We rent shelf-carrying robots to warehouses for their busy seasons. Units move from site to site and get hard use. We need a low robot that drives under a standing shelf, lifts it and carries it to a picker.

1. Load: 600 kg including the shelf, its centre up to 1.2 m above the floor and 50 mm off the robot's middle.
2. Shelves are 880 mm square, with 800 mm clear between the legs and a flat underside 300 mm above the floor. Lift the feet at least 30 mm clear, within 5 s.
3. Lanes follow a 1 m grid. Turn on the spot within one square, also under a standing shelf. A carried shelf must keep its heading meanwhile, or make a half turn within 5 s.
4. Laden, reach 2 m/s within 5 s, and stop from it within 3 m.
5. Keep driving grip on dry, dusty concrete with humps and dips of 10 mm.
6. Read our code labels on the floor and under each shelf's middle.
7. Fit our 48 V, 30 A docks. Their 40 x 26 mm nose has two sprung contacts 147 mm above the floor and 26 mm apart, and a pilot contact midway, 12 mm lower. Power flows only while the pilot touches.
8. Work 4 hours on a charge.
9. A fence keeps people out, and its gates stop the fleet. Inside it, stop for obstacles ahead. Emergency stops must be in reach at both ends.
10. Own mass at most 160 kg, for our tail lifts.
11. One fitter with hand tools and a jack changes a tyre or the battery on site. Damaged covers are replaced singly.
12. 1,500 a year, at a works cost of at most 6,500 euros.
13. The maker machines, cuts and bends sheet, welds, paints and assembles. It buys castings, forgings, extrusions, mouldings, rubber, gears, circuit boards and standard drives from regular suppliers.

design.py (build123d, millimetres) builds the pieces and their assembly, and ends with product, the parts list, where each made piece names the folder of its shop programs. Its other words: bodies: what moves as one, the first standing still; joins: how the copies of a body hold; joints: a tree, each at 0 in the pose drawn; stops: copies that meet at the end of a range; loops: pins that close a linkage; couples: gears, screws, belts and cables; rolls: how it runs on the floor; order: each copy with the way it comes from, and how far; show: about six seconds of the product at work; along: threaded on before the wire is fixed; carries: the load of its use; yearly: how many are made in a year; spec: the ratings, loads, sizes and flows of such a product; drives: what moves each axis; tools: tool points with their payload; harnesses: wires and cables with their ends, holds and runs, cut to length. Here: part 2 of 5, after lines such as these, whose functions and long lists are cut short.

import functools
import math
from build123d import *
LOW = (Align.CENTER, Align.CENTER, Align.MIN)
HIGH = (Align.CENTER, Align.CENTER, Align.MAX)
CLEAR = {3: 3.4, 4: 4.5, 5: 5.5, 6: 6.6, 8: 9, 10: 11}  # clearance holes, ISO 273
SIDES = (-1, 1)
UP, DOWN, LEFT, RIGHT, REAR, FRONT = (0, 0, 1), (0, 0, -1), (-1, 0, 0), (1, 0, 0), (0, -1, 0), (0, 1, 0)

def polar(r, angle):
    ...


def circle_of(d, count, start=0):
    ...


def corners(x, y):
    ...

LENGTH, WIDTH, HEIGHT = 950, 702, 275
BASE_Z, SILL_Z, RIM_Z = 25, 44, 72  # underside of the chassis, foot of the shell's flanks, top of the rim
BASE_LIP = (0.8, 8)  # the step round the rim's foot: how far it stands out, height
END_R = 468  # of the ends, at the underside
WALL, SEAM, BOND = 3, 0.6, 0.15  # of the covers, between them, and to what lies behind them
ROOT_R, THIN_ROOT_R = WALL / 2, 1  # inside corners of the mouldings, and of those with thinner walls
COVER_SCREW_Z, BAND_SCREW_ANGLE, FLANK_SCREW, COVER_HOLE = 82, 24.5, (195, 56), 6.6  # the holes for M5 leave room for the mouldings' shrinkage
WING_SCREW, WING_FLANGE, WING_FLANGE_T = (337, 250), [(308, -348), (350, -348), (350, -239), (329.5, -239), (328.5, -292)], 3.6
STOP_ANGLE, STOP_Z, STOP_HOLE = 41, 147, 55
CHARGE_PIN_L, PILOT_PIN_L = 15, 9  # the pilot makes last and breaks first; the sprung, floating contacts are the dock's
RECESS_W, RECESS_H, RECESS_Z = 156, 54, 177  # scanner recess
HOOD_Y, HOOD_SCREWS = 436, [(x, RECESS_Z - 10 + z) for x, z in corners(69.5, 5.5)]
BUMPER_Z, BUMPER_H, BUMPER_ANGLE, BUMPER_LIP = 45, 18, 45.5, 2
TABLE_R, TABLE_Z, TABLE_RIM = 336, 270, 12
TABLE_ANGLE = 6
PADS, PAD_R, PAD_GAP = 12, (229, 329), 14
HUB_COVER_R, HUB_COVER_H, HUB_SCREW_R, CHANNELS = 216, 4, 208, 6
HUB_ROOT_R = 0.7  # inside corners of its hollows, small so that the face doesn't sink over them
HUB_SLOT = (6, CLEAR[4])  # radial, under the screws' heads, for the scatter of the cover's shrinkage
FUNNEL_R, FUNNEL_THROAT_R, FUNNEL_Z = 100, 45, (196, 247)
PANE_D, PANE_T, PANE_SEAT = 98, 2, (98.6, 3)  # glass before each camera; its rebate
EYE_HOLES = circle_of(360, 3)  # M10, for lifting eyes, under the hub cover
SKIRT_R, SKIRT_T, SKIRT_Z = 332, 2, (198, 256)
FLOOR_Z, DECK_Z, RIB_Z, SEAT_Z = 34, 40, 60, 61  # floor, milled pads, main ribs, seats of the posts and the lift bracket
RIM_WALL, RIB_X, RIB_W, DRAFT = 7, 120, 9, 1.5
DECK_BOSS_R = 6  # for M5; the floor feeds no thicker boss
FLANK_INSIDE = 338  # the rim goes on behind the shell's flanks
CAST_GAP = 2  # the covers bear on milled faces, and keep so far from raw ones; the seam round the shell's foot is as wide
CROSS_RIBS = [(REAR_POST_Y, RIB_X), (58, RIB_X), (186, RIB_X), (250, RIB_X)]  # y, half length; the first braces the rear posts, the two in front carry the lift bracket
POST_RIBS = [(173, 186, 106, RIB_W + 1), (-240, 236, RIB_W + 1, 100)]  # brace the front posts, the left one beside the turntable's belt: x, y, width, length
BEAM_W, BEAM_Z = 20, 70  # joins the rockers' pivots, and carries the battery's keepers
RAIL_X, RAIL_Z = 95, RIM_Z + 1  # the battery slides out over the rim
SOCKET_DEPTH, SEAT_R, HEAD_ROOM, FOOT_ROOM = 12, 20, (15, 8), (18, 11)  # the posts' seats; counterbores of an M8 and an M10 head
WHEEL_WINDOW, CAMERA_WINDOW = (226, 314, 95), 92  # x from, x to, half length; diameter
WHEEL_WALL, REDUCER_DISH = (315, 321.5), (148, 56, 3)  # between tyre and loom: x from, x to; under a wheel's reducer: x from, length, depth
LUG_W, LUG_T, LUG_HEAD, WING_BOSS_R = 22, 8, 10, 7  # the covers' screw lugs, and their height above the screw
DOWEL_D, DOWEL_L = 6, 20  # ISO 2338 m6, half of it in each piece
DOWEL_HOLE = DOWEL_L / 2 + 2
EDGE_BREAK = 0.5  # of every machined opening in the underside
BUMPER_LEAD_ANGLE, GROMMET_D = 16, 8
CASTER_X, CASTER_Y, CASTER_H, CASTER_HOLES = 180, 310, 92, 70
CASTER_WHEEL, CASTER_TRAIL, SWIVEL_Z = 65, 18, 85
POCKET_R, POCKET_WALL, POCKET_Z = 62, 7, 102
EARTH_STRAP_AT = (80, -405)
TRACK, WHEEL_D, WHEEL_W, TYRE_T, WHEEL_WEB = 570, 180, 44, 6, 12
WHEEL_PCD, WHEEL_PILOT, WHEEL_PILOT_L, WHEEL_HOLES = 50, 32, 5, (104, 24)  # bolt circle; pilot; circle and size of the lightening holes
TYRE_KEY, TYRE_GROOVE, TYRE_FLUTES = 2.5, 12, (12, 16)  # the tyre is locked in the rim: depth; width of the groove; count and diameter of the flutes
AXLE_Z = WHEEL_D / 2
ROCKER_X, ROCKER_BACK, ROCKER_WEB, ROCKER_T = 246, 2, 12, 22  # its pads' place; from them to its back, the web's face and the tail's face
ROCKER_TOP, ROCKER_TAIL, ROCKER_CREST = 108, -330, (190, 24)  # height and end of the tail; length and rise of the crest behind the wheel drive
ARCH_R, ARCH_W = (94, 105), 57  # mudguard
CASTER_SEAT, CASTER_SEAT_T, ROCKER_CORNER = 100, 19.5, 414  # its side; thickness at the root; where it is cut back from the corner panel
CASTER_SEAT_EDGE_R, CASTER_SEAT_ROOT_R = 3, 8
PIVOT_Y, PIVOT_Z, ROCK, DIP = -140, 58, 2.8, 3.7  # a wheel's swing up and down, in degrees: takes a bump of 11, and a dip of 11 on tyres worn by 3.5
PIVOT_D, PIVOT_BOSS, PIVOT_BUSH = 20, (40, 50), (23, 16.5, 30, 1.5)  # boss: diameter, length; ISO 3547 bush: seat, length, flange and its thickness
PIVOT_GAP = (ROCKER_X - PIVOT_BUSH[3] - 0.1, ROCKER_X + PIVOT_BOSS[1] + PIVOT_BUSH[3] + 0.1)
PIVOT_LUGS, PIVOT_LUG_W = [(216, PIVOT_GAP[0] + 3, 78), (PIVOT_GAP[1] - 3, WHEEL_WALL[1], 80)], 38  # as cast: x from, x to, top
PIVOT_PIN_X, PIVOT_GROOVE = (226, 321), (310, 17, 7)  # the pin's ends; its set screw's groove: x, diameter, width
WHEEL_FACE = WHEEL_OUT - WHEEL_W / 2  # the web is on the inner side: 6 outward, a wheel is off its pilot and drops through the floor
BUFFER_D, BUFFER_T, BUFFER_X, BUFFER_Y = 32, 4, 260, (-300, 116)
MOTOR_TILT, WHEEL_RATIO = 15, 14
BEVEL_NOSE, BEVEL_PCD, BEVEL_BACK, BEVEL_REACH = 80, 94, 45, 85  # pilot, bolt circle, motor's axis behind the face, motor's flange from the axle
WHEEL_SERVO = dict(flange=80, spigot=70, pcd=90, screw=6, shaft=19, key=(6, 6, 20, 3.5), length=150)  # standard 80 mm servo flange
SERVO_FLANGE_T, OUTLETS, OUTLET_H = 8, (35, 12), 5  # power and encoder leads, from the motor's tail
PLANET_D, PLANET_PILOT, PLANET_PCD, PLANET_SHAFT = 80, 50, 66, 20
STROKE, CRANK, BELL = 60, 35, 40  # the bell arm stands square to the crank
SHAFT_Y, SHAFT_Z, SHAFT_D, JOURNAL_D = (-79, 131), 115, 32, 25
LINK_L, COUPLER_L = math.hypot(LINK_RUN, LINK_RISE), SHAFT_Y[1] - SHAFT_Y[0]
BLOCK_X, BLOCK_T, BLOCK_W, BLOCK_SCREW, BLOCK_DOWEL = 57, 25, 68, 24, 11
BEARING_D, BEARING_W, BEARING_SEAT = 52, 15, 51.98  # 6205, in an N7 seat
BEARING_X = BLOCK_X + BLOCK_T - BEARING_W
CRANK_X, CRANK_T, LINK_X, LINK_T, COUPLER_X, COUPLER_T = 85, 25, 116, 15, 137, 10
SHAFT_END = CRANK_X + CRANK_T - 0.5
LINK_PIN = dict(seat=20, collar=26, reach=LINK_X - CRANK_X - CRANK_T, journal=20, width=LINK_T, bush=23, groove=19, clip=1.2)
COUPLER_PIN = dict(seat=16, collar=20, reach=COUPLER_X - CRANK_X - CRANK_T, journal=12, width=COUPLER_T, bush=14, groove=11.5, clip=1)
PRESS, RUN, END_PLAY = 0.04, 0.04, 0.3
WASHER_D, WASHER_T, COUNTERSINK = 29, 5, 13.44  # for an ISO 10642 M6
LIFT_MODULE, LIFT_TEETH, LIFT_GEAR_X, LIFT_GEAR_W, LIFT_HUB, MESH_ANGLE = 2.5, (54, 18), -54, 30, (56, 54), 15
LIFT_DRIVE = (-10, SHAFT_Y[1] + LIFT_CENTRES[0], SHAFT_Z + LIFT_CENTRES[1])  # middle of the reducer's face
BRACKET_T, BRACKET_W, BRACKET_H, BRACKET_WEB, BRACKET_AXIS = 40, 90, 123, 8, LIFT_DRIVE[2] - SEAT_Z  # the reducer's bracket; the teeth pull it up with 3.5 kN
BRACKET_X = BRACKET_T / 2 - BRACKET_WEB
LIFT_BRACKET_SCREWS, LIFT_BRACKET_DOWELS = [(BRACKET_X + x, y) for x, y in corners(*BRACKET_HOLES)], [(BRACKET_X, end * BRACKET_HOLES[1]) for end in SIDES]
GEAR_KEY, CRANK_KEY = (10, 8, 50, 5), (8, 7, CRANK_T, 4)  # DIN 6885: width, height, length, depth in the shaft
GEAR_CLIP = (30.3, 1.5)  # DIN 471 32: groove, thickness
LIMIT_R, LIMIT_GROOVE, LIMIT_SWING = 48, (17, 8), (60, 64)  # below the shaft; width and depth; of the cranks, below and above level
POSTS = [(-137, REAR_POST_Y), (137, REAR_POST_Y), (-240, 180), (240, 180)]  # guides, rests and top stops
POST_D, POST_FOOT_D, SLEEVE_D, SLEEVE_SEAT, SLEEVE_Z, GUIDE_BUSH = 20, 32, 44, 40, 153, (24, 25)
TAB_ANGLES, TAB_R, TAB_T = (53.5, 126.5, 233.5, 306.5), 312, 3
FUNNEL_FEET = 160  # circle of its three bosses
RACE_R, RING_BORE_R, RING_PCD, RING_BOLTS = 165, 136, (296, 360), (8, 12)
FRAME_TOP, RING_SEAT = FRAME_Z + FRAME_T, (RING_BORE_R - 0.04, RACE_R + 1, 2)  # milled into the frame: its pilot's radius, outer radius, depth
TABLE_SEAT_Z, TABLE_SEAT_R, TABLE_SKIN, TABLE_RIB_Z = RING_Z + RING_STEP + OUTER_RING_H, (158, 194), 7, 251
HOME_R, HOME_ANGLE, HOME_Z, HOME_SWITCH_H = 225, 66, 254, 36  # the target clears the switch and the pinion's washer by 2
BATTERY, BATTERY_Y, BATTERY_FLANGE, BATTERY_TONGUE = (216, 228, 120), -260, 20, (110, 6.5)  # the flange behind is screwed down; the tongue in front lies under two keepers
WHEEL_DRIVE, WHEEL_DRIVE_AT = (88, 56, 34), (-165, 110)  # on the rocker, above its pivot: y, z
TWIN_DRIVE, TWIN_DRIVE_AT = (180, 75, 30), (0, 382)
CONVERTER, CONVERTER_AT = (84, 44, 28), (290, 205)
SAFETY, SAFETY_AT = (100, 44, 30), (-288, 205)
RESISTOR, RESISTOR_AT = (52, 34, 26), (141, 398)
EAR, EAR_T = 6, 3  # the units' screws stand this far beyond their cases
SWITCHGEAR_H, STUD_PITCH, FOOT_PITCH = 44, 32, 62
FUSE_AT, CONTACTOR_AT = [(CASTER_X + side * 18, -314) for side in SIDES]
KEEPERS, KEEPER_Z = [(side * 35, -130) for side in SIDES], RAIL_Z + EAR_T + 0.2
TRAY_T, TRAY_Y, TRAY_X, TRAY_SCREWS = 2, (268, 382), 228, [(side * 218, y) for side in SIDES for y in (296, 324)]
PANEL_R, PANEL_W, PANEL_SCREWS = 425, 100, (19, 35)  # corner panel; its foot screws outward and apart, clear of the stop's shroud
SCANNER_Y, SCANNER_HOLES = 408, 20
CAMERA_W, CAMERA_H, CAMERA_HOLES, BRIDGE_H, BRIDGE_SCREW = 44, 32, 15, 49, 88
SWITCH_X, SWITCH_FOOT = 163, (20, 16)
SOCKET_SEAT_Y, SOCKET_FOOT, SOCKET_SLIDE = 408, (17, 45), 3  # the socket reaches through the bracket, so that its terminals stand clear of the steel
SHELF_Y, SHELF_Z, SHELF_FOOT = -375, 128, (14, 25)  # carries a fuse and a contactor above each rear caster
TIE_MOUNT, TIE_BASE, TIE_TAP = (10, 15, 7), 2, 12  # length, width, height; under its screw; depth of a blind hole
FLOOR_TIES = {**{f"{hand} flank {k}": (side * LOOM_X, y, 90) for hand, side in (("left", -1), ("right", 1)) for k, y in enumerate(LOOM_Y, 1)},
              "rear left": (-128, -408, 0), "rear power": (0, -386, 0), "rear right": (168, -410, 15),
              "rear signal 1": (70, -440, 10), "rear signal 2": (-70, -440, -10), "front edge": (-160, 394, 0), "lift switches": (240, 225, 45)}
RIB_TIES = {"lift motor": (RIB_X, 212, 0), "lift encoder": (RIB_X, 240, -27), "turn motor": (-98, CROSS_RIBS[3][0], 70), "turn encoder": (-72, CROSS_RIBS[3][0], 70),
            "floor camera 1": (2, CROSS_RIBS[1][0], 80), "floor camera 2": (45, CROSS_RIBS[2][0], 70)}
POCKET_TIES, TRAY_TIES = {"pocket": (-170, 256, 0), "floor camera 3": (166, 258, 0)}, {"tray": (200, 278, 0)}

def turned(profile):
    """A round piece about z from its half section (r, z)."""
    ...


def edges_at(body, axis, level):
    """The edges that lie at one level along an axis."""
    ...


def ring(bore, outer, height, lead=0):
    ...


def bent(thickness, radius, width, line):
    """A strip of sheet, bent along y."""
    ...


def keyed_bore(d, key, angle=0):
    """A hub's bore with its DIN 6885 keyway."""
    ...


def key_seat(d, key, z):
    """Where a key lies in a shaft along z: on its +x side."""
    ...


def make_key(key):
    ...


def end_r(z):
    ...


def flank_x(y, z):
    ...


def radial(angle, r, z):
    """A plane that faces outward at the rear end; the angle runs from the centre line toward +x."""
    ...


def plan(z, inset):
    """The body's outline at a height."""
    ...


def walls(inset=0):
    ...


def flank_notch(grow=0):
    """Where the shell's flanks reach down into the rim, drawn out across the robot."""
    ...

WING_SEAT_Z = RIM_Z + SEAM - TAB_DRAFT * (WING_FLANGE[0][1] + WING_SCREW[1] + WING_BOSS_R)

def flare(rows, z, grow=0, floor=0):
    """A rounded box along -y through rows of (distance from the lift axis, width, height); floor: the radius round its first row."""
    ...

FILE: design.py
def contact_profile(length):
    return [(0, -17), (2, -17), (2.5, -16.5), (2.5, -2.5), (1.9, -2.5), (1.9, -0.5), (2.5, -0.5), (2.5, 0), (5, 0), (5, 3), (3.5, 3), (3.5, length - 1.5), (2, length), (0, length)]


def make_charge_pin():
    return turned(contact_profile(CHARGE_PIN_L))


def make_pilot_pin():
    return turned(contact_profile(PILOT_PIN_L))


def hood_room():
    """What is open to the front: the recess less its bar, and the scanner's slot."""
    with BuildPart() as room:
        add(flare([(HOOD_Y + WALL, RECESS_W - 2, RECESS_H - 2), (END_R, RECESS_W + 1, RECESS_H + 1)], RECESS_Z))
        add(flare([(HOOD_Y, 124, 18), (HOOD_Y + 11, 122, 17)], RECESS_Z + 14), mode=Mode.SUBTRACT)
        fillet(edges_at(room, Axis.Y, -HOOD_Y - WALL), THIN_ROOT_R)
        add(flare([(SCANNER_Y + 4, 52, 23), (HOOD_Y + WALL, 122, 25)], RECESS_Z - 11))
    return room.part


def hood_body():
    with BuildPart() as body:
        add(flare([(HOOD_Y, RECESS_W - 2, RECESS_H - 2), (END_R - 1, RECESS_W + 1, RECESS_H + 1)], RECESS_Z, 2))
        add(flare([(HOOD_Y, RECESS_W, RECESS_H), (END_R, RECESS_W + 1, RECESS_H + 1)], RECESS_Z, 7) - walls(WALL + 2.2))  # flange that is bonded behind the band
        fillet([edge for face in body.faces() for root in face.inner_wires() for edge in root.edges()], THIN_ROOT_R)
        add(flare([(SCANNER_Y + 4, 56, 23), (HOOD_Y, 118, 25)], RECESS_Z - 11, 2))
        add(flare([(HOOD_Y + 8.5, 117, 12), (HOOD_Y - 1, 119, 13)], RECESS_Z + 14, floor=THIN_ROOT_R), mode=Mode.SUBTRACT)
        fillet(edges_at(body, Axis.Y, -HOOD_Y), THIN_ROOT_R)
        with Locations((0, -SCANNER_Y, RECESS_Z - 15)):
            Cylinder(17, 20, align=HIGH, mode=Mode.SUBTRACT)  # notch round the scanner's neck
        with Locations([Plane((x, -HOOD_Y - WALL, z), z_dir=FRONT) for x, z in HOOD_SCREWS]):
            Cone(3.3, 3.1, 8, align=LOW)
            Cylinder(1.15, 8, align=LOW, mode=Mode.SUBTRACT)
    return body.part


def make_scanner_hood():
    with BuildPart() as hood:
        add(hood_body())
        add(hood_room(), mode=Mode.SUBTRACT)
        add(walls(WALL + BOND), mode=Mode.INTERSECT)
    return hood.part


def hub_cover_top():
    """The hub cover's upper face, as a solid on the table."""
    with BuildPart() as top:
        Cone(HUB_COVER_R, HUB_COVER_R - 0.3, HUB_COVER_H, align=LOW)
        with BuildPart(mode=Mode.SUBTRACT) as channels:
            with BuildSketch(Plane.XY.offset(2)):
                with PolarLocations(HUB_COVER_R - 60, CHANNELS, 30):
                    Rectangle(140, 11)
            extrude(amount=HUB_COVER_H)
            fillet(channels.edges().group_by(Axis.Z)[0], THIN_ROOT_R)
    return top.part


def hub_cover_hollow():
    with BuildPart() as hollow:
        with BuildSketch() as fields:
            Circle(HUB_COVER_R - 2.5)
            Circle(FUNNEL_R + 2.5, mode=Mode.SUBTRACT)
            with PolarLocations(HUB_COVER_R - 60, CHANNELS, 30):
                Rectangle(140, 15, mode=Mode.SUBTRACT)
            fillet(fields.vertices(), ROOT_R)
        extrude(amount=HUB_COVER_H - 2.5)
        fillet(hollow.edges().group_by(Axis.Z)[-1], HUB_ROOT_R)
    return hollow.part


def hub_cover_slots():
    with BuildPart() as slots:
        with BuildSketch():
            with PolarLocations(HUB_SCREW_R, CHANNELS, 30):
                SlotOverall(*HUB_SLOT)
        extrude(amount=HUB_COVER_H - 1)
    return slots.part


HUB_COLLAR = [(FUNNEL_R - 0.6, -21.5), (FUNNEL_R + 1.6, -21.5), (FUNNEL_R + 2.5, 0), (FUNNEL_R, 0)]


def make_hub_cover():
    with BuildPart() as cover:
        add(hub_cover_top())
        add(hub_cover_hollow(), mode=Mode.SUBTRACT)
        Cone(FUNNEL_R, FUNNEL_R + 0.5, HUB_COVER_H, align=LOW, mode=Mode.SUBTRACT)
        add(turned(HUB_COLLAR))
        add(hub_cover_slots(), mode=Mode.SUBTRACT)
    return cover.part


PANE_Z = FUNNEL_Z[0] + 2
FUNNEL_LINE = [(FUNNEL_THROAT_R, FUNNEL_Z[0]), (FUNNEL_THROAT_R + 0.2, PANE_Z), (PANE_SEAT[0] / 2, PANE_Z), (PANE_SEAT[0] / 2 + 0.1, PANE_Z + PANE_SEAT[1]),
               (FUNNEL_R - 10, FUNNEL_Z[1] - 6), (FUNNEL_R - 9.5, FUNNEL_Z[1]), (FUNNEL_R + 6, FUNNEL_Z[1])]
FUNNEL_BACK = [(FUNNEL_R + 6, FUNNEL_Z[1] - 2.5), (FUNNEL_R - 7.3, FUNNEL_Z[1] - 2.5), (FUNNEL_R - 7.6, FUNNEL_Z[1] - 7.2), (PANE_D / 2 + 2.5, PANE_Z + 2), (PANE_D / 2 + 2.3, FUNNEL_Z[0])]


def funnel_body():
    with BuildPart() as body:
        add(turned([(0, FUNNEL_Z[1]), FUNNEL_LINE[-1], *FUNNEL_BACK, (0, FUNNEL_Z[0])]))
        fillet([edge for _, z in FUNNEL_BACK[1::2] for edge in edges_at(body, Axis.Z, z).sort_by(SortBy.RADIUS)[:1]], ROOT_R)
        with Locations([(*at, FRAME_TOP) for at in circle_of(FUNNEL_FEET, 3, 90)]):
            Cone(3.9, 4.1, 22, align=LOW)
            Cone(1.6, 1.45, 15.5, align=LOW, mode=Mode.SUBTRACT)
    return body.part


def funnel_room():
    return turned([(0, FUNNEL_Z[0]), *FUNNEL_LINE[:-1], (0, FUNNEL_Z[1])])


def make_funnel():
    with BuildPart() as funnel:
        add(funnel_body())
        add(funnel_room(), mode=Mode.SUBTRACT)
    return funnel.part


def make_pane():
    with BuildPart() as pane:
        Cylinder(PANE_D / 2, PANE_T, align=LOW)
    return pane.part


def table_casting(stock=0):
    """Ribs."""
    under, (inner, outer) = TABLE_Z - TABLE_SKIN, TABLE_SEAT_R
    seat = [(outer - 0.1, TABLE_SEAT_Z - 3)] if stock else [(outer, TABLE_SEAT_Z), (RACE_R + 0.4, TABLE_SEAT_Z), (RACE_R + 0.4, TABLE_SEAT_Z - 3)]
    top = [(inner - stock, TABLE_Z + stock), (TABLE_R + 0.1, TABLE_Z + stock)] if stock else [(inner, TABLE_Z)]
    with BuildPart() as table:
        add(turned([*top, (TABLE_R, TABLE_Z), (TABLE_R - 0.3, TABLE_Z - TABLE_RIM), (TABLE_R - 8, TABLE_Z - TABLE_RIM), (TABLE_R - 11, under),
                    (outer + 4, under), (outer + 0.5, under - 3), *seat, (inner - stock / 2, TABLE_SEAT_Z - 3)]))
        with BuildPart(mode=Mode.PRIVATE) as rib:
            for r, z in ((outer - 2, TABLE_RIB_Z), (TABLE_R - 6, TABLE_Z - TABLE_RIM + 0.5)):
                with BuildSketch(Plane.YZ.offset(r)):
                    Polygon((-4, z), (4, z), (5, under + 1), (-5, under + 1), align=None)
            loft(ruled=True)
        with PolarLocations(0, PADS):
            add(rib.part)
        with Locations((*polar(HOME_R, HOME_ANGLE - TABLE_ANGLE), HOME_Z - 2)):
            Cone(8, 9, under + 3 - HOME_Z, align=LOW)
    return table.part


def make_table():
    with BuildPart() as table:
        add(table_casting())
        chamfer(table.edges().filter_by(GeomType.CIRCLE).group_by(Axis.Z)[-1].sort_by(SortBy.RADIUS)[-1], 0.8)
        with Locations((0, 0, TABLE_Z)):
            with PolarLocations(RING_PCD[1] / 2, RING_BOLTS[1], 15):
                CounterBoreHole(CLEAR[8] / 2, HEAD_ROOM[0] / 2, HEAD_ROOM[1] + 1)
            with PolarLocations(HUB_SCREW_R, CHANNELS, 30):
                Hole(2, 11)
            with Locations(EYE_HOLES):
                Hole(5)
        with Locations((*polar(HOME_R, HOME_ANGLE - TABLE_ANGLE), HOME_Z)):
            Cylinder(10, 5, align=HIGH, mode=Mode.SUBTRACT)
            Hole(3, 12)  # for the home switch's target
    return table.part


def make_skirt():
    with BuildPart() as skirt:
        with BuildSketch(Plane.XY.offset(SKIRT_Z[0])):
            Circle(SKIRT_R)
            Circle(SKIRT_R - SKIRT_T, mode=Mode.SUBTRACT)
        extrude(amount=SKIRT_Z[1] - SKIRT_Z[0])
    return skirt.part


def make_skirt_tab():
    with BuildPart() as tab:
        with BuildSketch():
            with Locations((10, 0)):
                RectangleRounded(44, 30, 5)
            with Locations(Location((-TAB_R, 0), 90)):
                Circle(SKIRT_R - SKIRT_T - 0.1, mode=Mode.INTERSECT)
            Circle(CLEAR[6] / 2, mode=Mode.SUBTRACT)
        extrude(amount=TAB_T)
    return tab.part


PANEL_ANGLES = [STOP_ANGLE, -STOP_ANGLE, 180 + STOP_ANGLE, 180 - STOP_ANGLE]  # rear right, rear left, front left, front right
CASTERS = corners(CASTER_X, CASTER_Y)
FRONT_CASTERS = CASTERS[2:]
CASTER_SCREWS = [(x + u, y + v) for x, y in CASTERS for u, v in corners(CASTER_HOLES / 2, CASTER_HOLES / 2)]
BUFFERS = [(side * BUFFER_X, y) for side in SIDES for y in BUFFER_Y]
PIVOT_SCREWS = [(side * PIVOT_GROOVE[0], PIVOT_Y) for side in SIDES]
BLOCK_FEET = [(side * (BLOCK_X + BLOCK_T / 2), y) for y in SHAFT_Y for side in SIDES]
BLOCK_SCREWS, BLOCK_DOWELS = ([(x, y + end * reach) for x, y in BLOCK_FEET for end in SIDES] for reach in (BLOCK_SCREW, BLOCK_DOWEL))
BRACKET_SCREWS, BRACKET_DOWELS = ([(LIFT_DRIVE[0] + x, LIFT_DRIVE[1] + y) for x, y in holes] for holes in (LIFT_BRACKET_SCREWS, LIFT_BRACKET_DOWELS))
DECK_SCREWS = [
    *[tuple(radial(a, PANEL_R + PANEL_SCREWS[0], 0).from_local_coords((side * PANEL_SCREWS[1], 0)))[:2] for a in PANEL_ANGLES for side in SIDES],
    *[(side * SOCKET_FOOT[1], -SOCKET_SEAT_Y - SOCKET_FOOT[0]) for side in SIDES],
    *[(SWITCH_X + SWITCH_FOOT[0], SHAFT_Y[1] + end * SWITCH_FOOT[1]) for end in SIDES],
    *[(side * BRIDGE_SCREW, 0) for side in SIDES]]
SHELF_SCREWS = [(side * CASTER_X + end * SHELF_FOOT[1], SHELF_Y - SHELF_FOOT[0]) for side in SIDES for end in SIDES]
SHELF_PADS = [(side * CASTER_X, SHELF_Y - SHELF_FOOT[0] + 2) for side in SIDES]
BATTERY_SCREWS = [(side * RAIL_X, BATTERY_Y - (BATTERY[1] + BATTERY_FLANGE) / 2) for side in SIDES]
UNIT_SCREWS = [
    *[(x + end * (size[0] / 2 + EAR), y) for size, (x, y) in ((TWIN_DRIVE, TWIN_DRIVE_AT), (RESISTOR, RESISTOR_AT)) for end in SIDES],
    *[(x, y + end * (size[0] / 2 + EAR)) for size, (x, y) in ((CONVERTER, CONVERTER_AT), (SAFETY, SAFETY_AT)) for end in SIDES]]
SWITCHGEAR_SCREWS = [(side * x, y + end * FOOT_PITCH / 2) for side in SIDES for x, y in (FUSE_AT, CONTACTOR_AT) for end in SIDES]
PADS_ON_DECK = [  # x, y, width, length
    *[(*at, BLOCK_T + 5, BLOCK_W + 4) for at in BLOCK_FEET],
    *[(*at, BUFFER_D, BUFFER_D) for at in BUFFERS],
    *[(*at, 2 * SHELF_FOOT[1] + 14, 20) for at in SHELF_PADS],
    *[(k * (TWIN_DRIVE[0] / 2 - 3), TWIN_DRIVE_AT[1], 34, 22) for k in (-1, 0, 1)],
    (*RESISTOR_AT, RESISTOR[0] + 24, 22), (*CONVERTER_AT, 24, CONVERTER[0] + 26), (*SAFETY_AT, 24, SAFETY[0] + 26)]
FEED_RIB = ((RESISTOR_AT[0] - TWIN_DRIVE[0] / 2) / 2, TWIN_DRIVE_AT[1], RESISTOR_AT[0] + TWIN_DRIVE[0] / 2, 20)  # one riser feeds the pads of twin drive and resistor through it
PLINTHS = [(LIFT_DRIVE[0] + BRACKET_X, y) for y, _ in CROSS_RIBS[2:]]
COVER_LUGS = [*[radial(end + side * BAND_SCREW_ANGLE, end_r(COVER_SCREW_Z), COVER_SCREW_Z) for end in (0, 180) for side in SIDES],
              *[Plane((x, y, FLANK_SCREW[1]), x_dir=(0, x, 0), z_dir=(x, 0, 0)) for x, y in corners(flank_x(*FLANK_SCREW), FLANK_SCREW[0])]]
LUG_FACE, WING_BOSSES = WALL + 0.05, corners(*WING_SCREW)
BUMPER_LEADS = [radial(end + BUMPER_LEAD_ANGLE, end_r(BUMPER_Z), BUMPER_Z) for end in (0, 180)]


def boss(r, top):
    """A drafted boss from the floor up; r is its radius at the floor."""
    return turned([(0, FLOOR_Z), (r, FLOOR_Z), (r - (top - FLOOR_Z) * math.tan(math.radians(DRAFT)), top), (0, top)])


def caster_pocket(stock=0):
    return turned([(0, BASE_Z), (POCKET_R, BASE_Z), (POCKET_R - 2, CASTER_H - 2), *([] if stock else [(POCKET_R - 2, CASTER_H)]), (0, CASTER_H - stock)])


def tie_screws(*tables):
    return [(x, y) for table in tables for x, y, _ in table.values()]


def ribs(top, *plans, corner=0):
    """Drafted ribs or pads from the floor up, each by its x, y, width and length."""
    with BuildPart() as raised:
        for x, y, width, length in plans:
            with BuildSketch(Plane((x, y, FLOOR_Z))):
                RectangleRounded(width, length, corner) if corner else Rectangle(width, length)
            extrude(amount=top - FLOOR_Z, taper=DRAFT)
    return raised.part


def both_sides(x0, x1, y0, y1):
    return [(side * (x0 + x1) / 2, (y0 + y1) / 2, x1 - x0, y1 - y0) for side in SIDES]


def tub_hollow():
    top = RIM_Z + CAST_GAP
    with BuildPart() as hollow:
        loft([plan(FLOOR_Z, RIM_WALL + 2.5), plan(top, RIM_WALL - 1)], ruled=True)
        with BuildSketch(Plane.XZ):
            Polygon((-FLANK_INSIDE, FLOOR_Z), (FLANK_INSIDE, FLOOR_Z), (FLANK_INSIDE + 1, top), (-FLANK_INSIDE - 1, top), align=None)
        extrude(amount=LENGTH, both=True, mode=Mode.INTERSECT)
    return hollow.part


def tub(stock):
    with BuildPart() as body:
        loft([plan(BASE_Z, 0), plan(RIM_Z + stock, 0)], ruled=True)
        loft([plan(z, -BASE_LIP[0]) for z in (BASE_Z, BASE_Z + BASE_LIP[1])], ruled=True)
        add([tub_hollow(), flank_notch(CAST_GAP) - walls(WALL + CAST_GAP)], mode=Mode.SUBTRACT)
    return body.part


def chassis_casting(stock=0):
    """Before the caster pockets are cored out; stock lies on the faces that are milled."""
    with BuildPart() as chassis:
        for lug in COVER_LUGS:
            with BuildSketch(Plane((lug.origin.X, lug.origin.Y, FLOOR_Z), x_dir=lug.x_dir)):
                RectangleRounded(LUG_W + 3, 2 * (LUG_T + WALL) + 3, 4)
            extrude(amount=lug.origin.Z + LUG_HEAD - FLOOR_Z, taper=DRAFT)
        add(walls(WALL - CAST_GAP), mode=Mode.INTERSECT)
        add(tub(stock))
        add(ribs(RIB_Z, *both_sides(RIB_X - RIB_W / 2, RIB_X + RIB_W / 2, 35 - CASTER_Y, CASTER_Y), *[(0, y, 2 * half, RIB_W + 1) for y, half in CROSS_RIBS], *POST_RIBS))
        add(ribs(RIB_Z, *both_sides(*WHEEL_WALL, PIVOT_Y, WHEEL_WINDOW[2] + 10)))
        add(ribs(RAIL_Z + stock, *both_sides(RAIL_X - RIB_W / 2, RAIL_X + RIB_W / 2, BATTERY_SCREWS[0][1], PIVOT_Y)))
        add(ribs(BEAM_Z, (0, PIVOT_Y, 2 * PIVOT_PIN_X[0], BEAM_W)))
        for x0, x1, top in PIVOT_LUGS:
            add(ribs(top, *both_sides(x0, x1, PIVOT_Y - PIVOT_LUG_W / 2, PIVOT_Y + PIVOT_LUG_W / 2), corner=5))
        add(ribs(SEAT_Z + stock, *[(*at, BRACKET_T + 4, 20) for at in PLINTHS], corner=5))
        add(ribs(DECK_Z - 1, *[(0, y, 2 * RIB_X, 10) for y in (*SHAFT_Y, CASTER_Y - 20)], FEED_RIB))
        add(ribs(DECK_Z + stock, *PADS_ON_DECK, corner=5))
        for places, r, top in ((DECK_SCREWS, DECK_BOSS_R, DECK_Z + stock), ([EARTH_STRAP_AT], DECK_BOSS_R, FLOOR_Z + 2), (BATTERY_SCREWS, 9, RAIL_Z + stock), (POSTS, SEAT_R, SEAT_Z + stock),
                               (KEEPERS, 9, KEEPER_Z + stock), (tie_screws(RIB_TIES), 10, RIB_Z), (FRONT_CASTERS, POCKET_R + POCKET_WALL, POCKET_Z + stock), (WING_BOSSES, WING_BOSS_R, WING_SEAT_Z + stock)):
            with Locations(places):
                add(boss(r, top))
        with BuildSketch(Plane.XY.offset(FLOOR_Z - REDUCER_DISH[2])):
            with GridLocations(REDUCER_DISH[0] + ROCKER_X, 0, 2, 1):
                RectangleRounded(ROCKER_X - REDUCER_DISH[0], REDUCER_DISH[1], 6)
        extrude(amount=REDUCER_DISH[2] + 1, taper=-30, mode=Mode.SUBTRACT)
        with BuildSketch(Plane.XY.offset(BASE_Z)):
            with GridLocations(sum(WHEEL_WINDOW[:2]), 0, 2, 1):
                RectangleRounded(WHEEL_WINDOW[1] - WHEEL_WINDOW[0], 2 * WHEEL_WINDOW[2], 6)
        extrude(amount=FLOOR_Z + 1 - BASE_Z, taper=-3, mode=Mode.SUBTRACT)
        with Locations([(*at, BASE_Z) for at in CASTERS[:2]]):
            Cone(POCKET_R - 1, POCKET_R, FLOOR_Z + 1 - BASE_Z, align=LOW, mode=Mode.SUBTRACT)
    return chassis.part


def cover_seats():
    """What is milled off the lugs' outer faces."""
    with BuildPart() as seats:
        with Locations((0, 0, RIM_Z)):
            Box(LENGTH, LENGTH, RIM_Z, align=LOW)
        add(flank_notch(SEAM))
        add(walls(LUG_FACE), mode=Mode.SUBTRACT)
    return seats.part

def make_chassis():
    with BuildPart() as chassis:
        add(chassis_casting())
        add(cover_seats(), mode=Mode.SUBTRACT)
        with Locations(FRONT_CASTERS):
            add(caster_pocket(), mode=Mode.SUBTRACT)
        with Locations([(side * sum(PIVOT_GAP) / 2, PIVOT_Y, FLOOR_Z + 1) for side in SIDES]):
            Box(PIVOT_GAP[1] - PIVOT_GAP[0], PIVOT_LUG_W + 2, RIB_Z, align=LOW, mode=Mode.SUBTRACT)
        with Locations([Plane((side * PIVOT_PIN_X[0], PIVOT_Y, PIVOT_Z), z_dir=(side, 0, 0)) for side in SIDES]):  # reamed in line, through the rim
            Cylinder(PIVOT_D / 2, WIDTH / 2, align=LOW, mode=Mode.SUBTRACT)
        with BuildSketch(Plane.XY.offset(BASE_Z)):
            for places, d in (([(0, 0)], CAMERA_WINDOW), (POSTS, CLEAR[10]), (BLOCK_SCREWS + BRACKET_SCREWS, CLEAR[8]),
                              (DECK_SCREWS + SHELF_SCREWS + [EARTH_STRAP_AT], 5), (UNIT_SCREWS + tie_screws(FLOOR_TIES), 4)):
                with Locations(places):
                    Circle(d / 2)
        extrude(amount=SEAT_Z - BASE_Z, mode=Mode.SUBTRACT)
        with BuildSketch(Plane.XY.offset(CASTER_H)):
            for places, d in ((CASTER_SCREWS[8:], 8), (TRAY_SCREWS, 5), (tie_screws(POCKET_TIES, TRAY_TIES), 4)):
                with Locations(places):
                    Circle(d / 2)
        extrude(amount=POCKET_Z - CASTER_H, mode=Mode.SUBTRACT)
        for places, (d, depth) in ((BLOCK_SCREWS + BRACKET_SCREWS, HEAD_ROOM), (POSTS, FOOT_ROOM), ([(0, 0)], PANE_SEAT)):
            with Locations([(*at, BASE_Z) for at in places]):
                Cylinder(d / 2, depth, align=LOW, mode=Mode.SUBTRACT)
        chamfer([edge for edge in edges_at(chassis, Axis.Z, BASE_Z) if edge.is_closed and edge.radius < POCKET_R - 2], EDGE_BREAK)
        for places, top, d, depth in ((POSTS, SEAT_Z, POST_D, SOCKET_DEPTH), (BLOCK_DOWELS, DECK_Z, DOWEL_D, DOWEL_HOLE), (BRACKET_DOWELS, SEAT_Z, DOWEL_D, DOWEL_HOLE),
                                      (tie_screws(RIB_TIES), RIB_Z, 4, TIE_TAP), (BATTERY_SCREWS, RAIL_Z, 6, 18), (KEEPERS, KEEPER_Z, 6, 18), (PIVOT_SCREWS, PIVOT_LUGS[1][2], 6, 18),
                                      (WING_BOSSES, WING_SEAT_Z, 5, 15)):
            with Locations([(*at, top) for at in places]):
                Cylinder(d / 2, depth, align=HIGH, mode=Mode.SUBTRACT)
        with Locations([(*at, SEAT_Z) for at in POSTS]):
            Cone(POST_D / 2, POST_D / 2 + 0.5, 0.5, align=HIGH, mode=Mode.SUBTRACT)
            Cylinder(SEAT_R, BEAM_Z, align=LOW, mode=Mode.SUBTRACT)
        for places, d in ((COVER_LUGS, 5), (BUMPER_LEADS, GROMMET_D)):
            with Locations(places):
                Hole(d / 2, 20)
    return chassis.part


def make_caster_plate():
    with BuildPart() as plate:
        with BuildSketch(Plane.XY.offset(CASTER_H)):
            RectangleRounded(CASTER_HOLES + 18, CASTER_HOLES + 18, 10)
            with GridLocations(CASTER_HOLES, CASTER_HOLES, 2, 2):
                Circle(CLEAR[8] / 2, mode=Mode.SUBTRACT)
        extrude(amount=SWIVEL_Z - CASTER_H)
        add(turned([(0, SWIVEL_Z), (20, SWIVEL_Z), (20, SWIVEL_Z - 5), (26, SWIVEL_Z - 5), (26, SWIVEL_Z - 10), (0, SWIVEL_Z - 10)]))  # swivel race
    return plate.part


def make_caster_fork():
    axle = (-CASTER_TRAIL, CASTER_WHEEL / 2)
    with BuildPart() as fork:
        add(turned([(0, SWIVEL_Z - 16), (33, SWIVEL_Z - 16), (33, SWIVEL_Z - 0.05), (20.05, SWIVEL_Z - 0.05), (20.05, SWIVEL_Z - 4.95), (26.05, SWIVEL_Z - 4.95), (26.05, SWIVEL_Z - 10.05), (0, SWIVEL_Z - 10.05)]))
        with BuildSketch(Plane.YZ):
            Polygon((axle[0] - 15, axle[1]), (axle[0] + 13, axle[1] - 7), (28, SWIVEL_Z - 16), (-30, SWIVEL_Z - 16), align=None)
            with Locations(axle):
                Circle(15)
                Circle(7.55, mode=Mode.SUBTRACT)
        extrude(amount=5.9, both=True)
    return fork.part


def make_caster_wheels():
    with BuildPart() as wheels:
        with Locations((0, 0, -16), (0, 0, 16)):
            Cylinder(CASTER_WHEEL / 2, 20)
        fillet(wheels.edges().filter_by(GeomType.CIRCLE), 3)
        Cylinder(7.5, 55)
    return wheels.part


def make_earth_strap():
    with BuildPart() as strap:
        add(bent(2, 4, 20, [(10, -1), (-12, -1), (-35, 0.72 - BASE_Z)]))  # its tip trails on the floor
        Hole(CLEAR[5] / 2)
    return strap.part


# ======== Servo motors and reducers

def servo_rotor(servo, play=0):
    r, core, tail = servo["shaft"] / 2 + play, 0.26 * servo["flange"] + play, 48 - servo["length"] - play
    return turned([(0, tail), (core, tail), (core, play - 14), (r, play - 14), (r, 27.5), (r - 0.5, 28), (0, 28)])


def make_servo_rotor(servo):
    with BuildPart() as rotor:
        add(servo_rotor(servo))
        with Locations(key_seat(servo["shaft"], servo["key"], 16)):
            add(make_key(servo["key"]))
    return rotor.part


def make_servo_case(servo):
    """Flange, stator housing and brake housing; the shaft points to +z, the leads to +x."""
    w, back = servo["flange"], servo["length"] - 24
    with BuildPart() as case:
        with BuildSketch():
            RectangleRounded(w, w, 6)
            with PolarLocations(servo["pcd"] / 2, 4, 45):
                Circle(CLEAR[servo["screw"]] / 2, mode=Mode.SUBTRACT)
        extrude(amount=-back)
        with BuildSketch(Plane.XY.offset(-SERVO_FLANGE_T)):  # flutes for the screws
            with PolarLocations(servo["pcd"] / 2 + 14, 4, 45):
                RectangleRounded(32, 32, 6, rotation=45)
        extrude(amount=-back, mode=Mode.SUBTRACT)
        with BuildSketch(Plane.XY.offset(22 - back)):  # joint of the brake housing
            Rectangle(w, w)
            Rectangle(w - 2, w - 2, mode=Mode.SUBTRACT)
        extrude(amount=1, mode=Mode.SUBTRACT)
        Cylinder(servo["spigot"] / 2 - 0.02, 3, align=LOW)
        with Locations(Plane((w / 2, 0, OUTLETS[0] - servo["length"]), z_dir=(1, 0, 0))):
            Cylinder(7, OUTLET_H, align=LOW)
        add(servo_rotor(servo, 0.05), mode=Mode.SUBTRACT)
    return case.part


def make_servo_encoder(servo):
    with BuildPart() as cap:
        with BuildSketch(Plane.XY.offset(-servo["length"])):
            RegularPolygon(servo["flange"] / 2 - 4, 8, major_radius=False, rotation=22.5)
        extrude(amount=24)
        chamfer(cap.edges().group_by(Axis.Z)[0], 3)
        with Locations(Plane((servo["flange"] / 2 - 4, 0, OUTLETS[1] - servo["length"]), z_dir=(1, 0, 0))):
            Cylinder(5.5, OUTLET_H + 4, align=LOW)
    return cap.part


def motor_adapter(servo, length):
    """A reducer's input end; the motor's flange lies on z = 0."""
    with BuildPart() as adapter:
        with BuildSketch():
            RectangleRounded(servo["flange"], servo["flange"], 6)
        extrude(amount=length)
        Cylinder(servo["spigot"] / 2, 3.5, align=LOW, mode=Mode.SUBTRACT)
        with PolarLocations(servo["pcd"] / 2, 4, 45):
            Hole(servo["screw"] / 2, 15)
    return adapter.part


def sun_shaft(end, play=0):
    return turned([(0, 5 - play), (16 + play, 5 - play), (16 + play, 32 + play), (6 + play, 32 + play), (6 + play, end), (0, end)])


def make_reducer_input(servo, end):
    """The sun shaft, with a keyed hub for the motor's shaft."""
    with BuildPart() as shaft:
        add(sun_shaft(end))
        extrude(keyed_bore(servo["shaft"], servo["key"]), 28, mode=Mode.SUBTRACT)
    return shaft.part


def bevel_input_plane():
    return Plane((BEVEL_REACH, 0, -BEVEL_BACK), x_dir=(0, 0, 1), z_dir=(-1, 0, 0))


def bevel_spindle(play=0):
    pilot, end = WHEEL_PILOT / 2 - 0.02, WHEEL_FACE + WHEEL_PILOT_L
    return turned([(0, -70 - play), (20 + play, -70 - play), (20 + play, -4 - play), (35 + play, -4 - play), (35 + play, 8 + play), (32 + play, 8 + play), (32 + play, WHEEL_FACE),
                   (pilot, WHEEL_FACE), (pilot, end - 1), (pilot - 1, end), (0, end)])


def make_bevel_case():
    with BuildPart() as case:
        add(turned([(0, -2 * BEVEL_BACK), (44, -2 * BEVEL_BACK), (48, 4 - 2 * BEVEL_BACK), (48, -16), (54, -16), (54, 0), (BEVEL_NOSE / 2 - 0.02, 0), (BEVEL_NOSE / 2 - 0.02, ROCKER_WEB), (BEVEL_NOSE / 2 - 1, ROCKER_WEB + 1), (0, ROCKER_WEB + 1)]))
        with Locations(bevel_input_plane()):
            add(motor_adapter(WHEEL_SERVO, 30))
            Cylinder(28, 55, align=LOW)
            Cylinder(WHEEL_SERVO["spigot"] / 2, 3.5, align=LOW, mode=Mode.SUBTRACT)
            Cylinder(13, 6, align=LOW, mode=Mode.SUBTRACT)
            add(sun_shaft(BEVEL_REACH, 0.05), mode=Mode.SUBTRACT)
        add(bevel_spindle(0.05), mode=Mode.SUBTRACT)
        with PolarLocations(BEVEL_PCD / 2, 12, MOTOR_TILT):
            Hole(3, 15)
    return case.part


def make_bevel_output():
    with BuildPart() as output:
        add(bevel_spindle())
        with Locations([(*at, WHEEL_FACE) for at in circle_of(WHEEL_PCD, 6)]):
            Hole(4, 16)
    return output.part


def planet_spindle(planet, play=0):
    back, end = 40 - planet["length"] - play, planet["shoulder"] + planet["seat"] - 0.5
    shaft = PLANET_SHAFT / 2 - 0.01
    return turned([(0, back), (24 + play, back), (24 + play, play - 8), (13 + play, play - 8), (13 + play, planet["shoulder"]), (shaft, planet["shoulder"]), (shaft, end - 0.7), (shaft - 0.7, end), (0, end)])


def make_input_shaft(servo, end):
    """The sun shaft of a reducer that is driven by a pulley; it stands out like the motor's."""
    r = servo["shaft"] / 2
    with BuildPart() as shaft:
        add([sun_shaft(end), turned([(0, -28), (r - 0.5, -28), (r, -27.5), (r, 5), (0, 5)])])
        with Locations(key_seat(servo["shaft"], servo["key"], -16)):
            add(make_key(servo["key"]))
    return shaft.part


def make_planet_case(planet, servo):
    with BuildPart() as case:
        Cylinder(PLANET_D / 2, planet["length"] - 28, align=HIGH)
        Cylinder(PLANET_PILOT / 2 - 0.02, 4, align=LOW)
        chamfer(case.edges().sort_by(Axis.Z)[-1], 0.7)
        with Locations((0, 0, -planet["length"])):
            add(motor_adapter(servo, 28))
            Cylinder(13, 6, align=LOW, mode=Mode.SUBTRACT)
            add(sun_shaft(41, 0.05), mode=Mode.SUBTRACT)
        add(planet_spindle(planet, 0.05), mode=Mode.SUBTRACT)
        with PolarLocations(PLANET_PCD / 2, 4, 45):
            Hole(3, 15)
    return case.part


def pinion_key_seat(planet):
    return key_seat(PLANET_SHAFT, planet["key"], planet["shoulder"] + planet["seat"] / 2)


def make_planet_output(planet):
    with BuildPart() as output:
        add(planet_spindle(planet))
        with Locations(pinion_key_seat(planet)):
            add(make_key(planet["key"]), mode=Mode.SUBTRACT)
        with Locations((0, 0, planet["shoulder"] + planet["seat"])):
            Hole(3, 16)
    return output.part


# ======== Wheels and rockers

HUB_R, WEB_FACE = WHEEL_D / 2 - TYRE_T, WHEEL_WEB - WHEEL_W / 2
HUB_DISH = [(HUB_R - 9, WHEEL_W / 2), (HUB_R - 12, WEB_FACE + 4), (HUB_R - 16, WEB_FACE), (WHEEL_PILOT / 2, WEB_FACE)]
HUB_LEAD_IN = [(WHEEL_PILOT / 2, 0.5 - WHEEL_W / 2), (WHEEL_PILOT / 2 + 0.5, -WHEEL_W / 2)]
HUB_FLUTES = circle_of(2 * (HUB_R - TYRE_KEY) + TYRE_FLUTES[1], TYRE_FLUTES[0], 15)


def keyed_rim():
    """A groove keeps the tyre from walking off, and flutes carry its torque."""
    with BuildPart() as rim:
        Cylinder(HUB_R, WHEEL_W)
        with Locations(HUB_FLUTES):
            Hole(TYRE_FLUTES[1] / 2)
        with Locations((0, 0, -TYRE_GROOVE / 2)):
            add(ring(2 * (HUB_R - TYRE_KEY) - 1, WHEEL_D, TYRE_GROOVE), mode=Mode.SUBTRACT)
    return rim.part


def make_wheel_hub():
    with BuildPart() as hub:
        add(keyed_rim())
        add(turned([(0, WHEEL_W / 2), *HUB_DISH, *HUB_LEAD_IN, (0, -WHEEL_W / 2)]), mode=Mode.SUBTRACT)
        with PolarLocations(WHEEL_PCD / 2, 6):
            Hole(CLEAR[8] / 2)
        with PolarLocations(WHEEL_HOLES[0] / 2, 6, 30):
            Hole(WHEEL_HOLES[1] / 2)
    return hub.part


def make_tyre():
    with BuildPart() as tyre:
        Cylinder(WHEEL_D / 2, WHEEL_W)
        fillet(tyre.edges().filter_by(GeomType.CIRCLE), 3)
        add(keyed_rim(), mode=Mode.SUBTRACT)
    return tyre.part


# The right rocker's own x is forward and its y is up, both from the axle.
PIVOT = (PIVOT_Y, PIVOT_Z - AXLE_Z)
ROCKER_SEAT = Plane((-CASTER_Y, CASTER_H - AXLE_Z, CASTER_X - ROCKER_X), x_dir=RIGHT, z_dir=REAR)
ROCKER_CUT = Plane((-polar(ROCKER_CORNER, STOP_ANGLE)[0], 0, polar(ROCKER_CORNER, STOP_ANGLE)[1] - ROCKER_X), x_dir=FRONT, z_dir=(polar(1, STOP_ANGLE)[0], 0, -polar(1, STOP_ANGLE)[1]))
DRIVE_SCREWS = [(WHEEL_DRIVE_AT[0] + end * (WHEEL_DRIVE[0] / 2 + EAR), WHEEL_DRIVE_AT[1] - AXLE_Z) for end in SIDES]


def buffer_land(y, tilt):
    """The two ends of the edge that comes down flat on a buffer."""
    ends = [Vector(y + end * BUFFER_D / 2 - PIVOT_Y, DECK_Z + BUFFER_T - PIVOT_Z).rotate(Axis.Z, tilt) for end in SIDES]
    return [(PIVOT[0] + at.X, PIVOT[1] + at.Y) for at in ends]


def arch(r, z):
    """Round the wheel above, and open below."""
    with BuildSketch(Plane((0, -r / 2, z))) as outline:
        SlotCenterToCenter(r, 2 * r, rotation=90)
    return outline.sketch


def caster_seat(back, top):
    """The shelf for the rear caster, with a fillet where it leaves the tail's back."""
    with BuildPart() as seat:
        with BuildSketch(back):
            with Locations((-CASTER_Y, top)):
                RectangleRounded(CASTER_SEAT, CASTER_SEAT_T, CASTER_SEAT_EDGE_R, align=(Align.CENTER, Align.MAX))
        extrude(amount=CASTER_X - CASTER_SEAT / 2 - ROCKER_X, taper=1)
    with BuildPart() as root:
        add(seat.part)
        with BuildSketch(back):
            Rectangle(LENGTH, WHEEL_D)
        extrude(amount=ROCKER_BACK)
        fillet([edge for edge in edges_at(root, Axis.Z, ROCKER_BACK) if edge.length < CASTER_SEAT], CASTER_SEAT_ROOT_R)
        split(bisect_by=back, keep=Keep.BOTTOM)
        with BuildSketch(back):
            with Locations((ROCKER_TAIL, top - CASTER_SEAT_EDGE_R)):
                Rectangle(LENGTH, WHEEL_D, align=(Align.MIN, Align.MAX))
        extrude(amount=-CASTER_SEAT_ROOT_R, taper=DRAFT, mode=Mode.INTERSECT)
        add(seat.part)
    return root.part


def rocker_casting(stock=0):
    back, top = Plane.XY.offset(ROCKER_BACK), ROCKER_TOP - AXLE_Z
    tail, nose = buffer_land(BUFFER_Y[0], -ROCK), buffer_land(BUFFER_Y[1], DIP)
    with BuildPart() as rocker:
        with BuildSketch(back):
            with Locations((0, top)):
                Rectangle(LENGTH, WHEEL_D, align=(Align.CENTER, Align.MAX))
            with Locations((WHEEL_DRIVE_AT[0] + 15, top)):
                Trapezoid(*ROCKER_CREST, 45, align=(Align.CENTER, Align.MIN))
        extrude(amount=ROCKER_T - ROCKER_BACK - 2, taper=DRAFT)
        extrude(arch(ARCH_R[1], ROCKER_BACK), ARCH_W - ROCKER_BACK, taper=DRAFT)
        with BuildSketch(back):
            Polygon((ROCKER_TAIL, WHEEL_D), (ROCKER_TAIL, -12), *tail, (PIVOT_Y, -46), (-ARCH_R[0], -46), (-30, -57), (30, -57), *nose, (nose[1][0], -12), (ARCH_R[1] + 3, top + 2), (ARCH_R[1] + 3, WHEEL_D), align=None)
        extrude(amount=ARCH_W, taper=DRAFT, mode=Mode.INTERSECT)
        with BuildSketch(back):
            with Locations(PIVOT):
                Circle(PIVOT_BOSS[0] / 2)
        extrude(amount=PIVOT_BOSS[1] - 2 * ROCKER_BACK, taper=DRAFT)
        extrude(arch(ARCH_R[0], ROCKER_WEB), ARCH_W, taper=-DRAFT, mode=Mode.SUBTRACT)
        with BuildSketch(Plane.XY.offset(ROCKER_WEB)):  # pad that takes the wheel drive's heat
            SlotCenterPoint((WHEEL_DRIVE_AT[0], DRIVE_SCREWS[0][1]), (DRIVE_SCREWS[0][0] + 16, DRIVE_SCREWS[0][1]), 40)
        extrude(amount=ROCKER_T + stock - ROCKER_WEB, taper=DRAFT)
        for at, out, r in (((0, 0, ROCKER_BACK), DOWN, BEVEL_PCD / 2 + 8), ((*PIVOT, ROCKER_BACK), DOWN, PIVOT_BOSS[0] / 2 - 2), ((*PIVOT, PIVOT_BOSS[1] - ROCKER_BACK), UP, PIVOT_BOSS[0] / 2 - 2)):
            with Locations(Plane(at, z_dir=out)):  # pads that are faced
                Cone(r, r - 0.05 * (ROCKER_BACK + stock), ROCKER_BACK + stock, align=LOW)
        add(caster_seat(back, top))
    return rocker.part


@functools.cache
def make_right_rocker():
    with BuildPart() as rocker:
        add(rocker_casting())
        with Locations(ROCKER_SEAT):
            Box(CASTER_SEAT + 2, CASTER_SEAT, CASTER_SEAT_T, align=LOW, mode=Mode.SUBTRACT)
            with GridLocations(CASTER_HOLES, CASTER_HOLES, 2, 2):
                Hole(4, CASTER_SEAT_T)
        split(bisect_by=ROCKER_CUT)
        for at, d in (((0, 0), BEVEL_NOSE), (PIVOT, PIVOT_BUSH[0])):
            with Locations(Plane(at, z_dir=DOWN)):
                CounterSinkHole(d / 2, d / 2 + 0.5, counter_sink_angle=90)
        with Locations((*PIVOT, PIVOT_BOSS[1])):
            Cone(PIVOT_BUSH[0] / 2, PIVOT_BUSH[0] / 2 + 0.5, 0.5, align=HIGH, mode=Mode.SUBTRACT)
        with Locations([(*at, ROCKER_WEB) for at in circle_of(BEVEL_PCD, 6)]):
            CounterSinkHole(CLEAR[6] / 2, COUNTERSINK / 2, counter_sink_angle=90)
        with Locations([(*at, ROCKER_T) for at in DRIVE_SCREWS]):
            Cylinder(2, 14, align=HIGH, mode=Mode.SUBTRACT)
    return rocker.part


def make_left_rocker():
    with BuildPart() as rocker:
        mirror(make_right_rocker(), Plane.YZ)
    return rocker.part


PIVOT_PIN_L, PIVOT_PIN_R = PIVOT_PIN_X[1] - PIVOT_PIN_X[0], (PIVOT_D - RUN) / 2
PIVOT_PIN = [(0, 0), (PIVOT_PIN_R - 1, 0), (PIVOT_PIN_R, 2), (PIVOT_PIN_R, PIVOT_PIN_L - 0.5), (PIVOT_PIN_R - 0.5, PIVOT_PIN_L), (0, PIVOT_PIN_L)]
PIVOT_PIN_GROOVE = PIVOT_GROOVE[0] - PIVOT_GROOVE[2] / 2 - PIVOT_PIN_X[0]


def make_pivot_pin():
    with BuildPart() as pin:
        add(turned(PIVOT_PIN))
        with Locations((0, 0, PIVOT_PIN_GROOVE)):
            add(ring(PIVOT_GROOVE[1], PIVOT_D, PIVOT_GROOVE[2]), mode=Mode.SUBTRACT)
        with Locations((0, 0, PIVOT_PIN_L)):
            Hole(3, 16)  # for a puller
    return pin.part


def make_pivot_bush():
    seat, length, flange, thickness = PIVOT_BUSH
    return turned([(PIVOT_D / 2, thickness - length), (seat / 2 - 0.4, thickness - length), (seat / 2, thickness - length + 0.8), (seat / 2, 0), (flange / 2, 0), (flange / 2, thickness), (PIVOT_D / 2, thickness)])


def make_buffer():
    with BuildPart() as buffer:
        Cylinder(BUFFER_D / 2, BUFFER_T, align=LOW)
    return buffer.part


# ======== Lift

CRANK_KEYWAY = (*CRANK_KEY[:2], CRANK_T + CRANK_KEY[0], CRANK_KEY[3])  # runs out through the shaft's end
CRANK_KEY_X, GEAR_KEY_X = CRANK_X + CRANK_KEYWAY[2] / 2, LIFT_GEAR_X + LIFT_HUB[1] / 2
GEAR_CLIP_X = (LIFT_GEAR_X - GEAR_CLIP[1], LIFT_GEAR_X + LIFT_HUB[1])
SHAFT_HALF = [(SHAFT_D / 2 - 0.01, BEARING_X - 0.5), (SHAFT_D / 2 - 0.5, BEARING_X), (JOURNAL_D / 2 + 0.005, BEARING_X), (JOURNAL_D / 2 + 0.005, BEARING_X + BEARING_W),
              (JOURNAL_D / 2 - 0.01, BEARING_X + BEARING_W + 1), (JOURNAL_D / 2 - 0.01, SHAFT_END - 0.7), (JOURNAL_D / 2 - 0.7, SHAFT_END), (0, SHAFT_END)]


def make_crank_key():
    """Square at the outer end, where the end washer shuts it in."""
    with BuildPart() as key:
        add(make_key(CRANK_KEYWAY))
        split(bisect_by=Plane.YZ.offset(CRANK_T - 0.1 - CRANK_KEYWAY[2] / 2), keep=Keep.BOTTOM)
    return key.part


def make_rear_shaft():
    with BuildPart() as shaft:
        add(turned(SHAFT_HALF + [(r, -z) for r, z in SHAFT_HALF[::-1]]))
        with Locations([key_seat(JOURNAL_D, CRANK_KEY, side * CRANK_KEY_X) for side in SIDES]):
            add(make_key(CRANK_KEYWAY), mode=Mode.SUBTRACT)
        with Locations([(0, 0, side * SHAFT_END) for side in SIDES]):
            Hole(3, 16)
    return shaft.part


def make_front_shaft():
    with BuildPart() as shaft:
        add(make_rear_shaft())
        with Locations(key_seat(SHAFT_D, GEAR_KEY, GEAR_KEY_X)):
            add(make_key(GEAR_KEY), mode=Mode.SUBTRACT)
        with Locations([(0, 0, x - 0.05) for x in GEAR_CLIP_X]):
            add(ring(GEAR_CLIP[0], SHAFT_D + 2, GEAR_CLIP[1] + 0.1), mode=Mode.SUBTRACT)
    return shaft.part


def block_section():
    with BuildSketch() as section:
        Circle(BLOCK_W / 2)
        Rectangle(BLOCK_W, SHAFT_Z - DECK_Z, align=(Align.CENTER, Align.MAX))
    return section.sketch


def make_bearing_block():
    with BuildPart() as block:
        extrude(block_section(), BLOCK_T)
        with Locations((0, 0, BLOCK_T)):
            CounterBoreHole(BEARING_D / 2 - 3, BEARING_SEAT / 2, BEARING_W)
            Cone(BEARING_SEAT / 2, BEARING_SEAT / 2 + 0.5, 0.5, align=HIGH, mode=Mode.SUBTRACT)
        with Locations([Plane((side * BLOCK_SCREW, DECK_Z - SHAFT_Z, BLOCK_T / 2), z_dir=(0, -1, 0)) for side in SIDES]):
            Hole(4, 24)
        with Locations([Plane((side * BLOCK_DOWEL, DECK_Z - SHAFT_Z, BLOCK_T / 2), z_dir=(0, -1, 0)) for side in SIDES]):
            CounterSinkHole(DOWEL_D / 2, DOWEL_D / 2 + 0.5, DOWEL_HOLE, 90)
        with Locations((0, -LIMIT_R, BLOCK_T)):
            Hole(5)
    return block.part


CRANK_EYES = [((-CRANK, 0), LINK_PIN["seat"]), ((0, -BELL), COUPLER_PIN["seat"])]  # the keyway is on +x


def make_crank():
    with BuildPart() as crank:
        with BuildSketch():
            add(belt_line([((0, 0), 25), ((-CRANK, 0), 19), ((0, -BELL), 15)]))
            add(keyed_bore(JOURNAL_D, CRANK_KEY), mode=Mode.SUBTRACT)
            for at, d in CRANK_EYES:
                with Locations(at):
                    Circle(d / 2, mode=Mode.SUBTRACT)
        extrude(amount=CRANK_T)
    return crank.part


def belt_line(circles):
    """The outline round circles (centre, radius) that are given anticlockwise."""
    touch = []
    for (a, ra), (b, rb) in zip(circles, circles[1:] + circles[:1]):
        out = math.degrees(math.atan2(b[1] - a[1], b[0] - a[0]) - math.acos((ra - rb) / math.dist(a, b)))
        touch.append((Vector(a) + Vector(polar(ra, out)), Vector(b) + Vector(polar(rb, out))))
    with BuildSketch() as outline:
        with BuildLine():
            for (p, q), (following, _) in zip(touch, touch[1:] + touch[:1]):
                Line(p, q)
                TangentArc(q, following, tangent=q - p)
        make_face()
    return outline.sketch


def two_eyed(length, eye, waist, pin):
    with BuildPart() as bar:
        with BuildSketch() as outline:
            Rectangle(length, waist, align=(Align.MIN, Align.CENTER))
            with Locations((0, 0), (length, 0)):
                Circle(eye / 2)
            fillet([v for v in outline.vertices() if 0 < v.X < length], 12)
            with Locations((0, 0), (length, 0)):
                Circle(pin["bush"] / 2, mode=Mode.SUBTRACT)
        extrude(amount=pin["width"])
    return bar.part


def make_link():
    return two_eyed(LINK_L, 39, 24, LINK_PIN)


def make_coupler():
    return two_eyed(COUPLER_L, 27, 18, COUPLER_PIN)


def pin_profile(pin):
    """The collar bears on z = 0; the seat is pressed in below it. The groove is for a DIN 471 circlip."""
    seat, journal, groove = (pin["seat"] + PRESS) / 2, (pin["journal"] - RUN) / 2, pin["reach"] + pin["width"] + END_PLAY
    return [(0, 1 - CRANK_T), (seat - 0.5, 1 - CRANK_T), (seat, 2.5 - CRANK_T), (seat, 0), (pin["collar"] / 2, 0), (pin["collar"] / 2, pin["reach"] - 0.1), (journal, pin["reach"] - 0.1),
            (journal, groove + 3), (journal - 0.5, groove + 3.7), (0, groove + 3.7)]


def make_pin(pin):
    with BuildPart() as stud:
        add(turned(pin_profile(pin)))
        with Locations((0, 0, pin["reach"] + pin["width"] + END_PLAY - 0.1)):
            add(ring(pin["groove"], pin["collar"], pin["clip"] + 0.1), mode=Mode.SUBTRACT)
    return stud.part


def make_link_pin():
    return make_pin(LINK_PIN)


def make_coupler_pin():
    return make_pin(COUPLER_PIN)
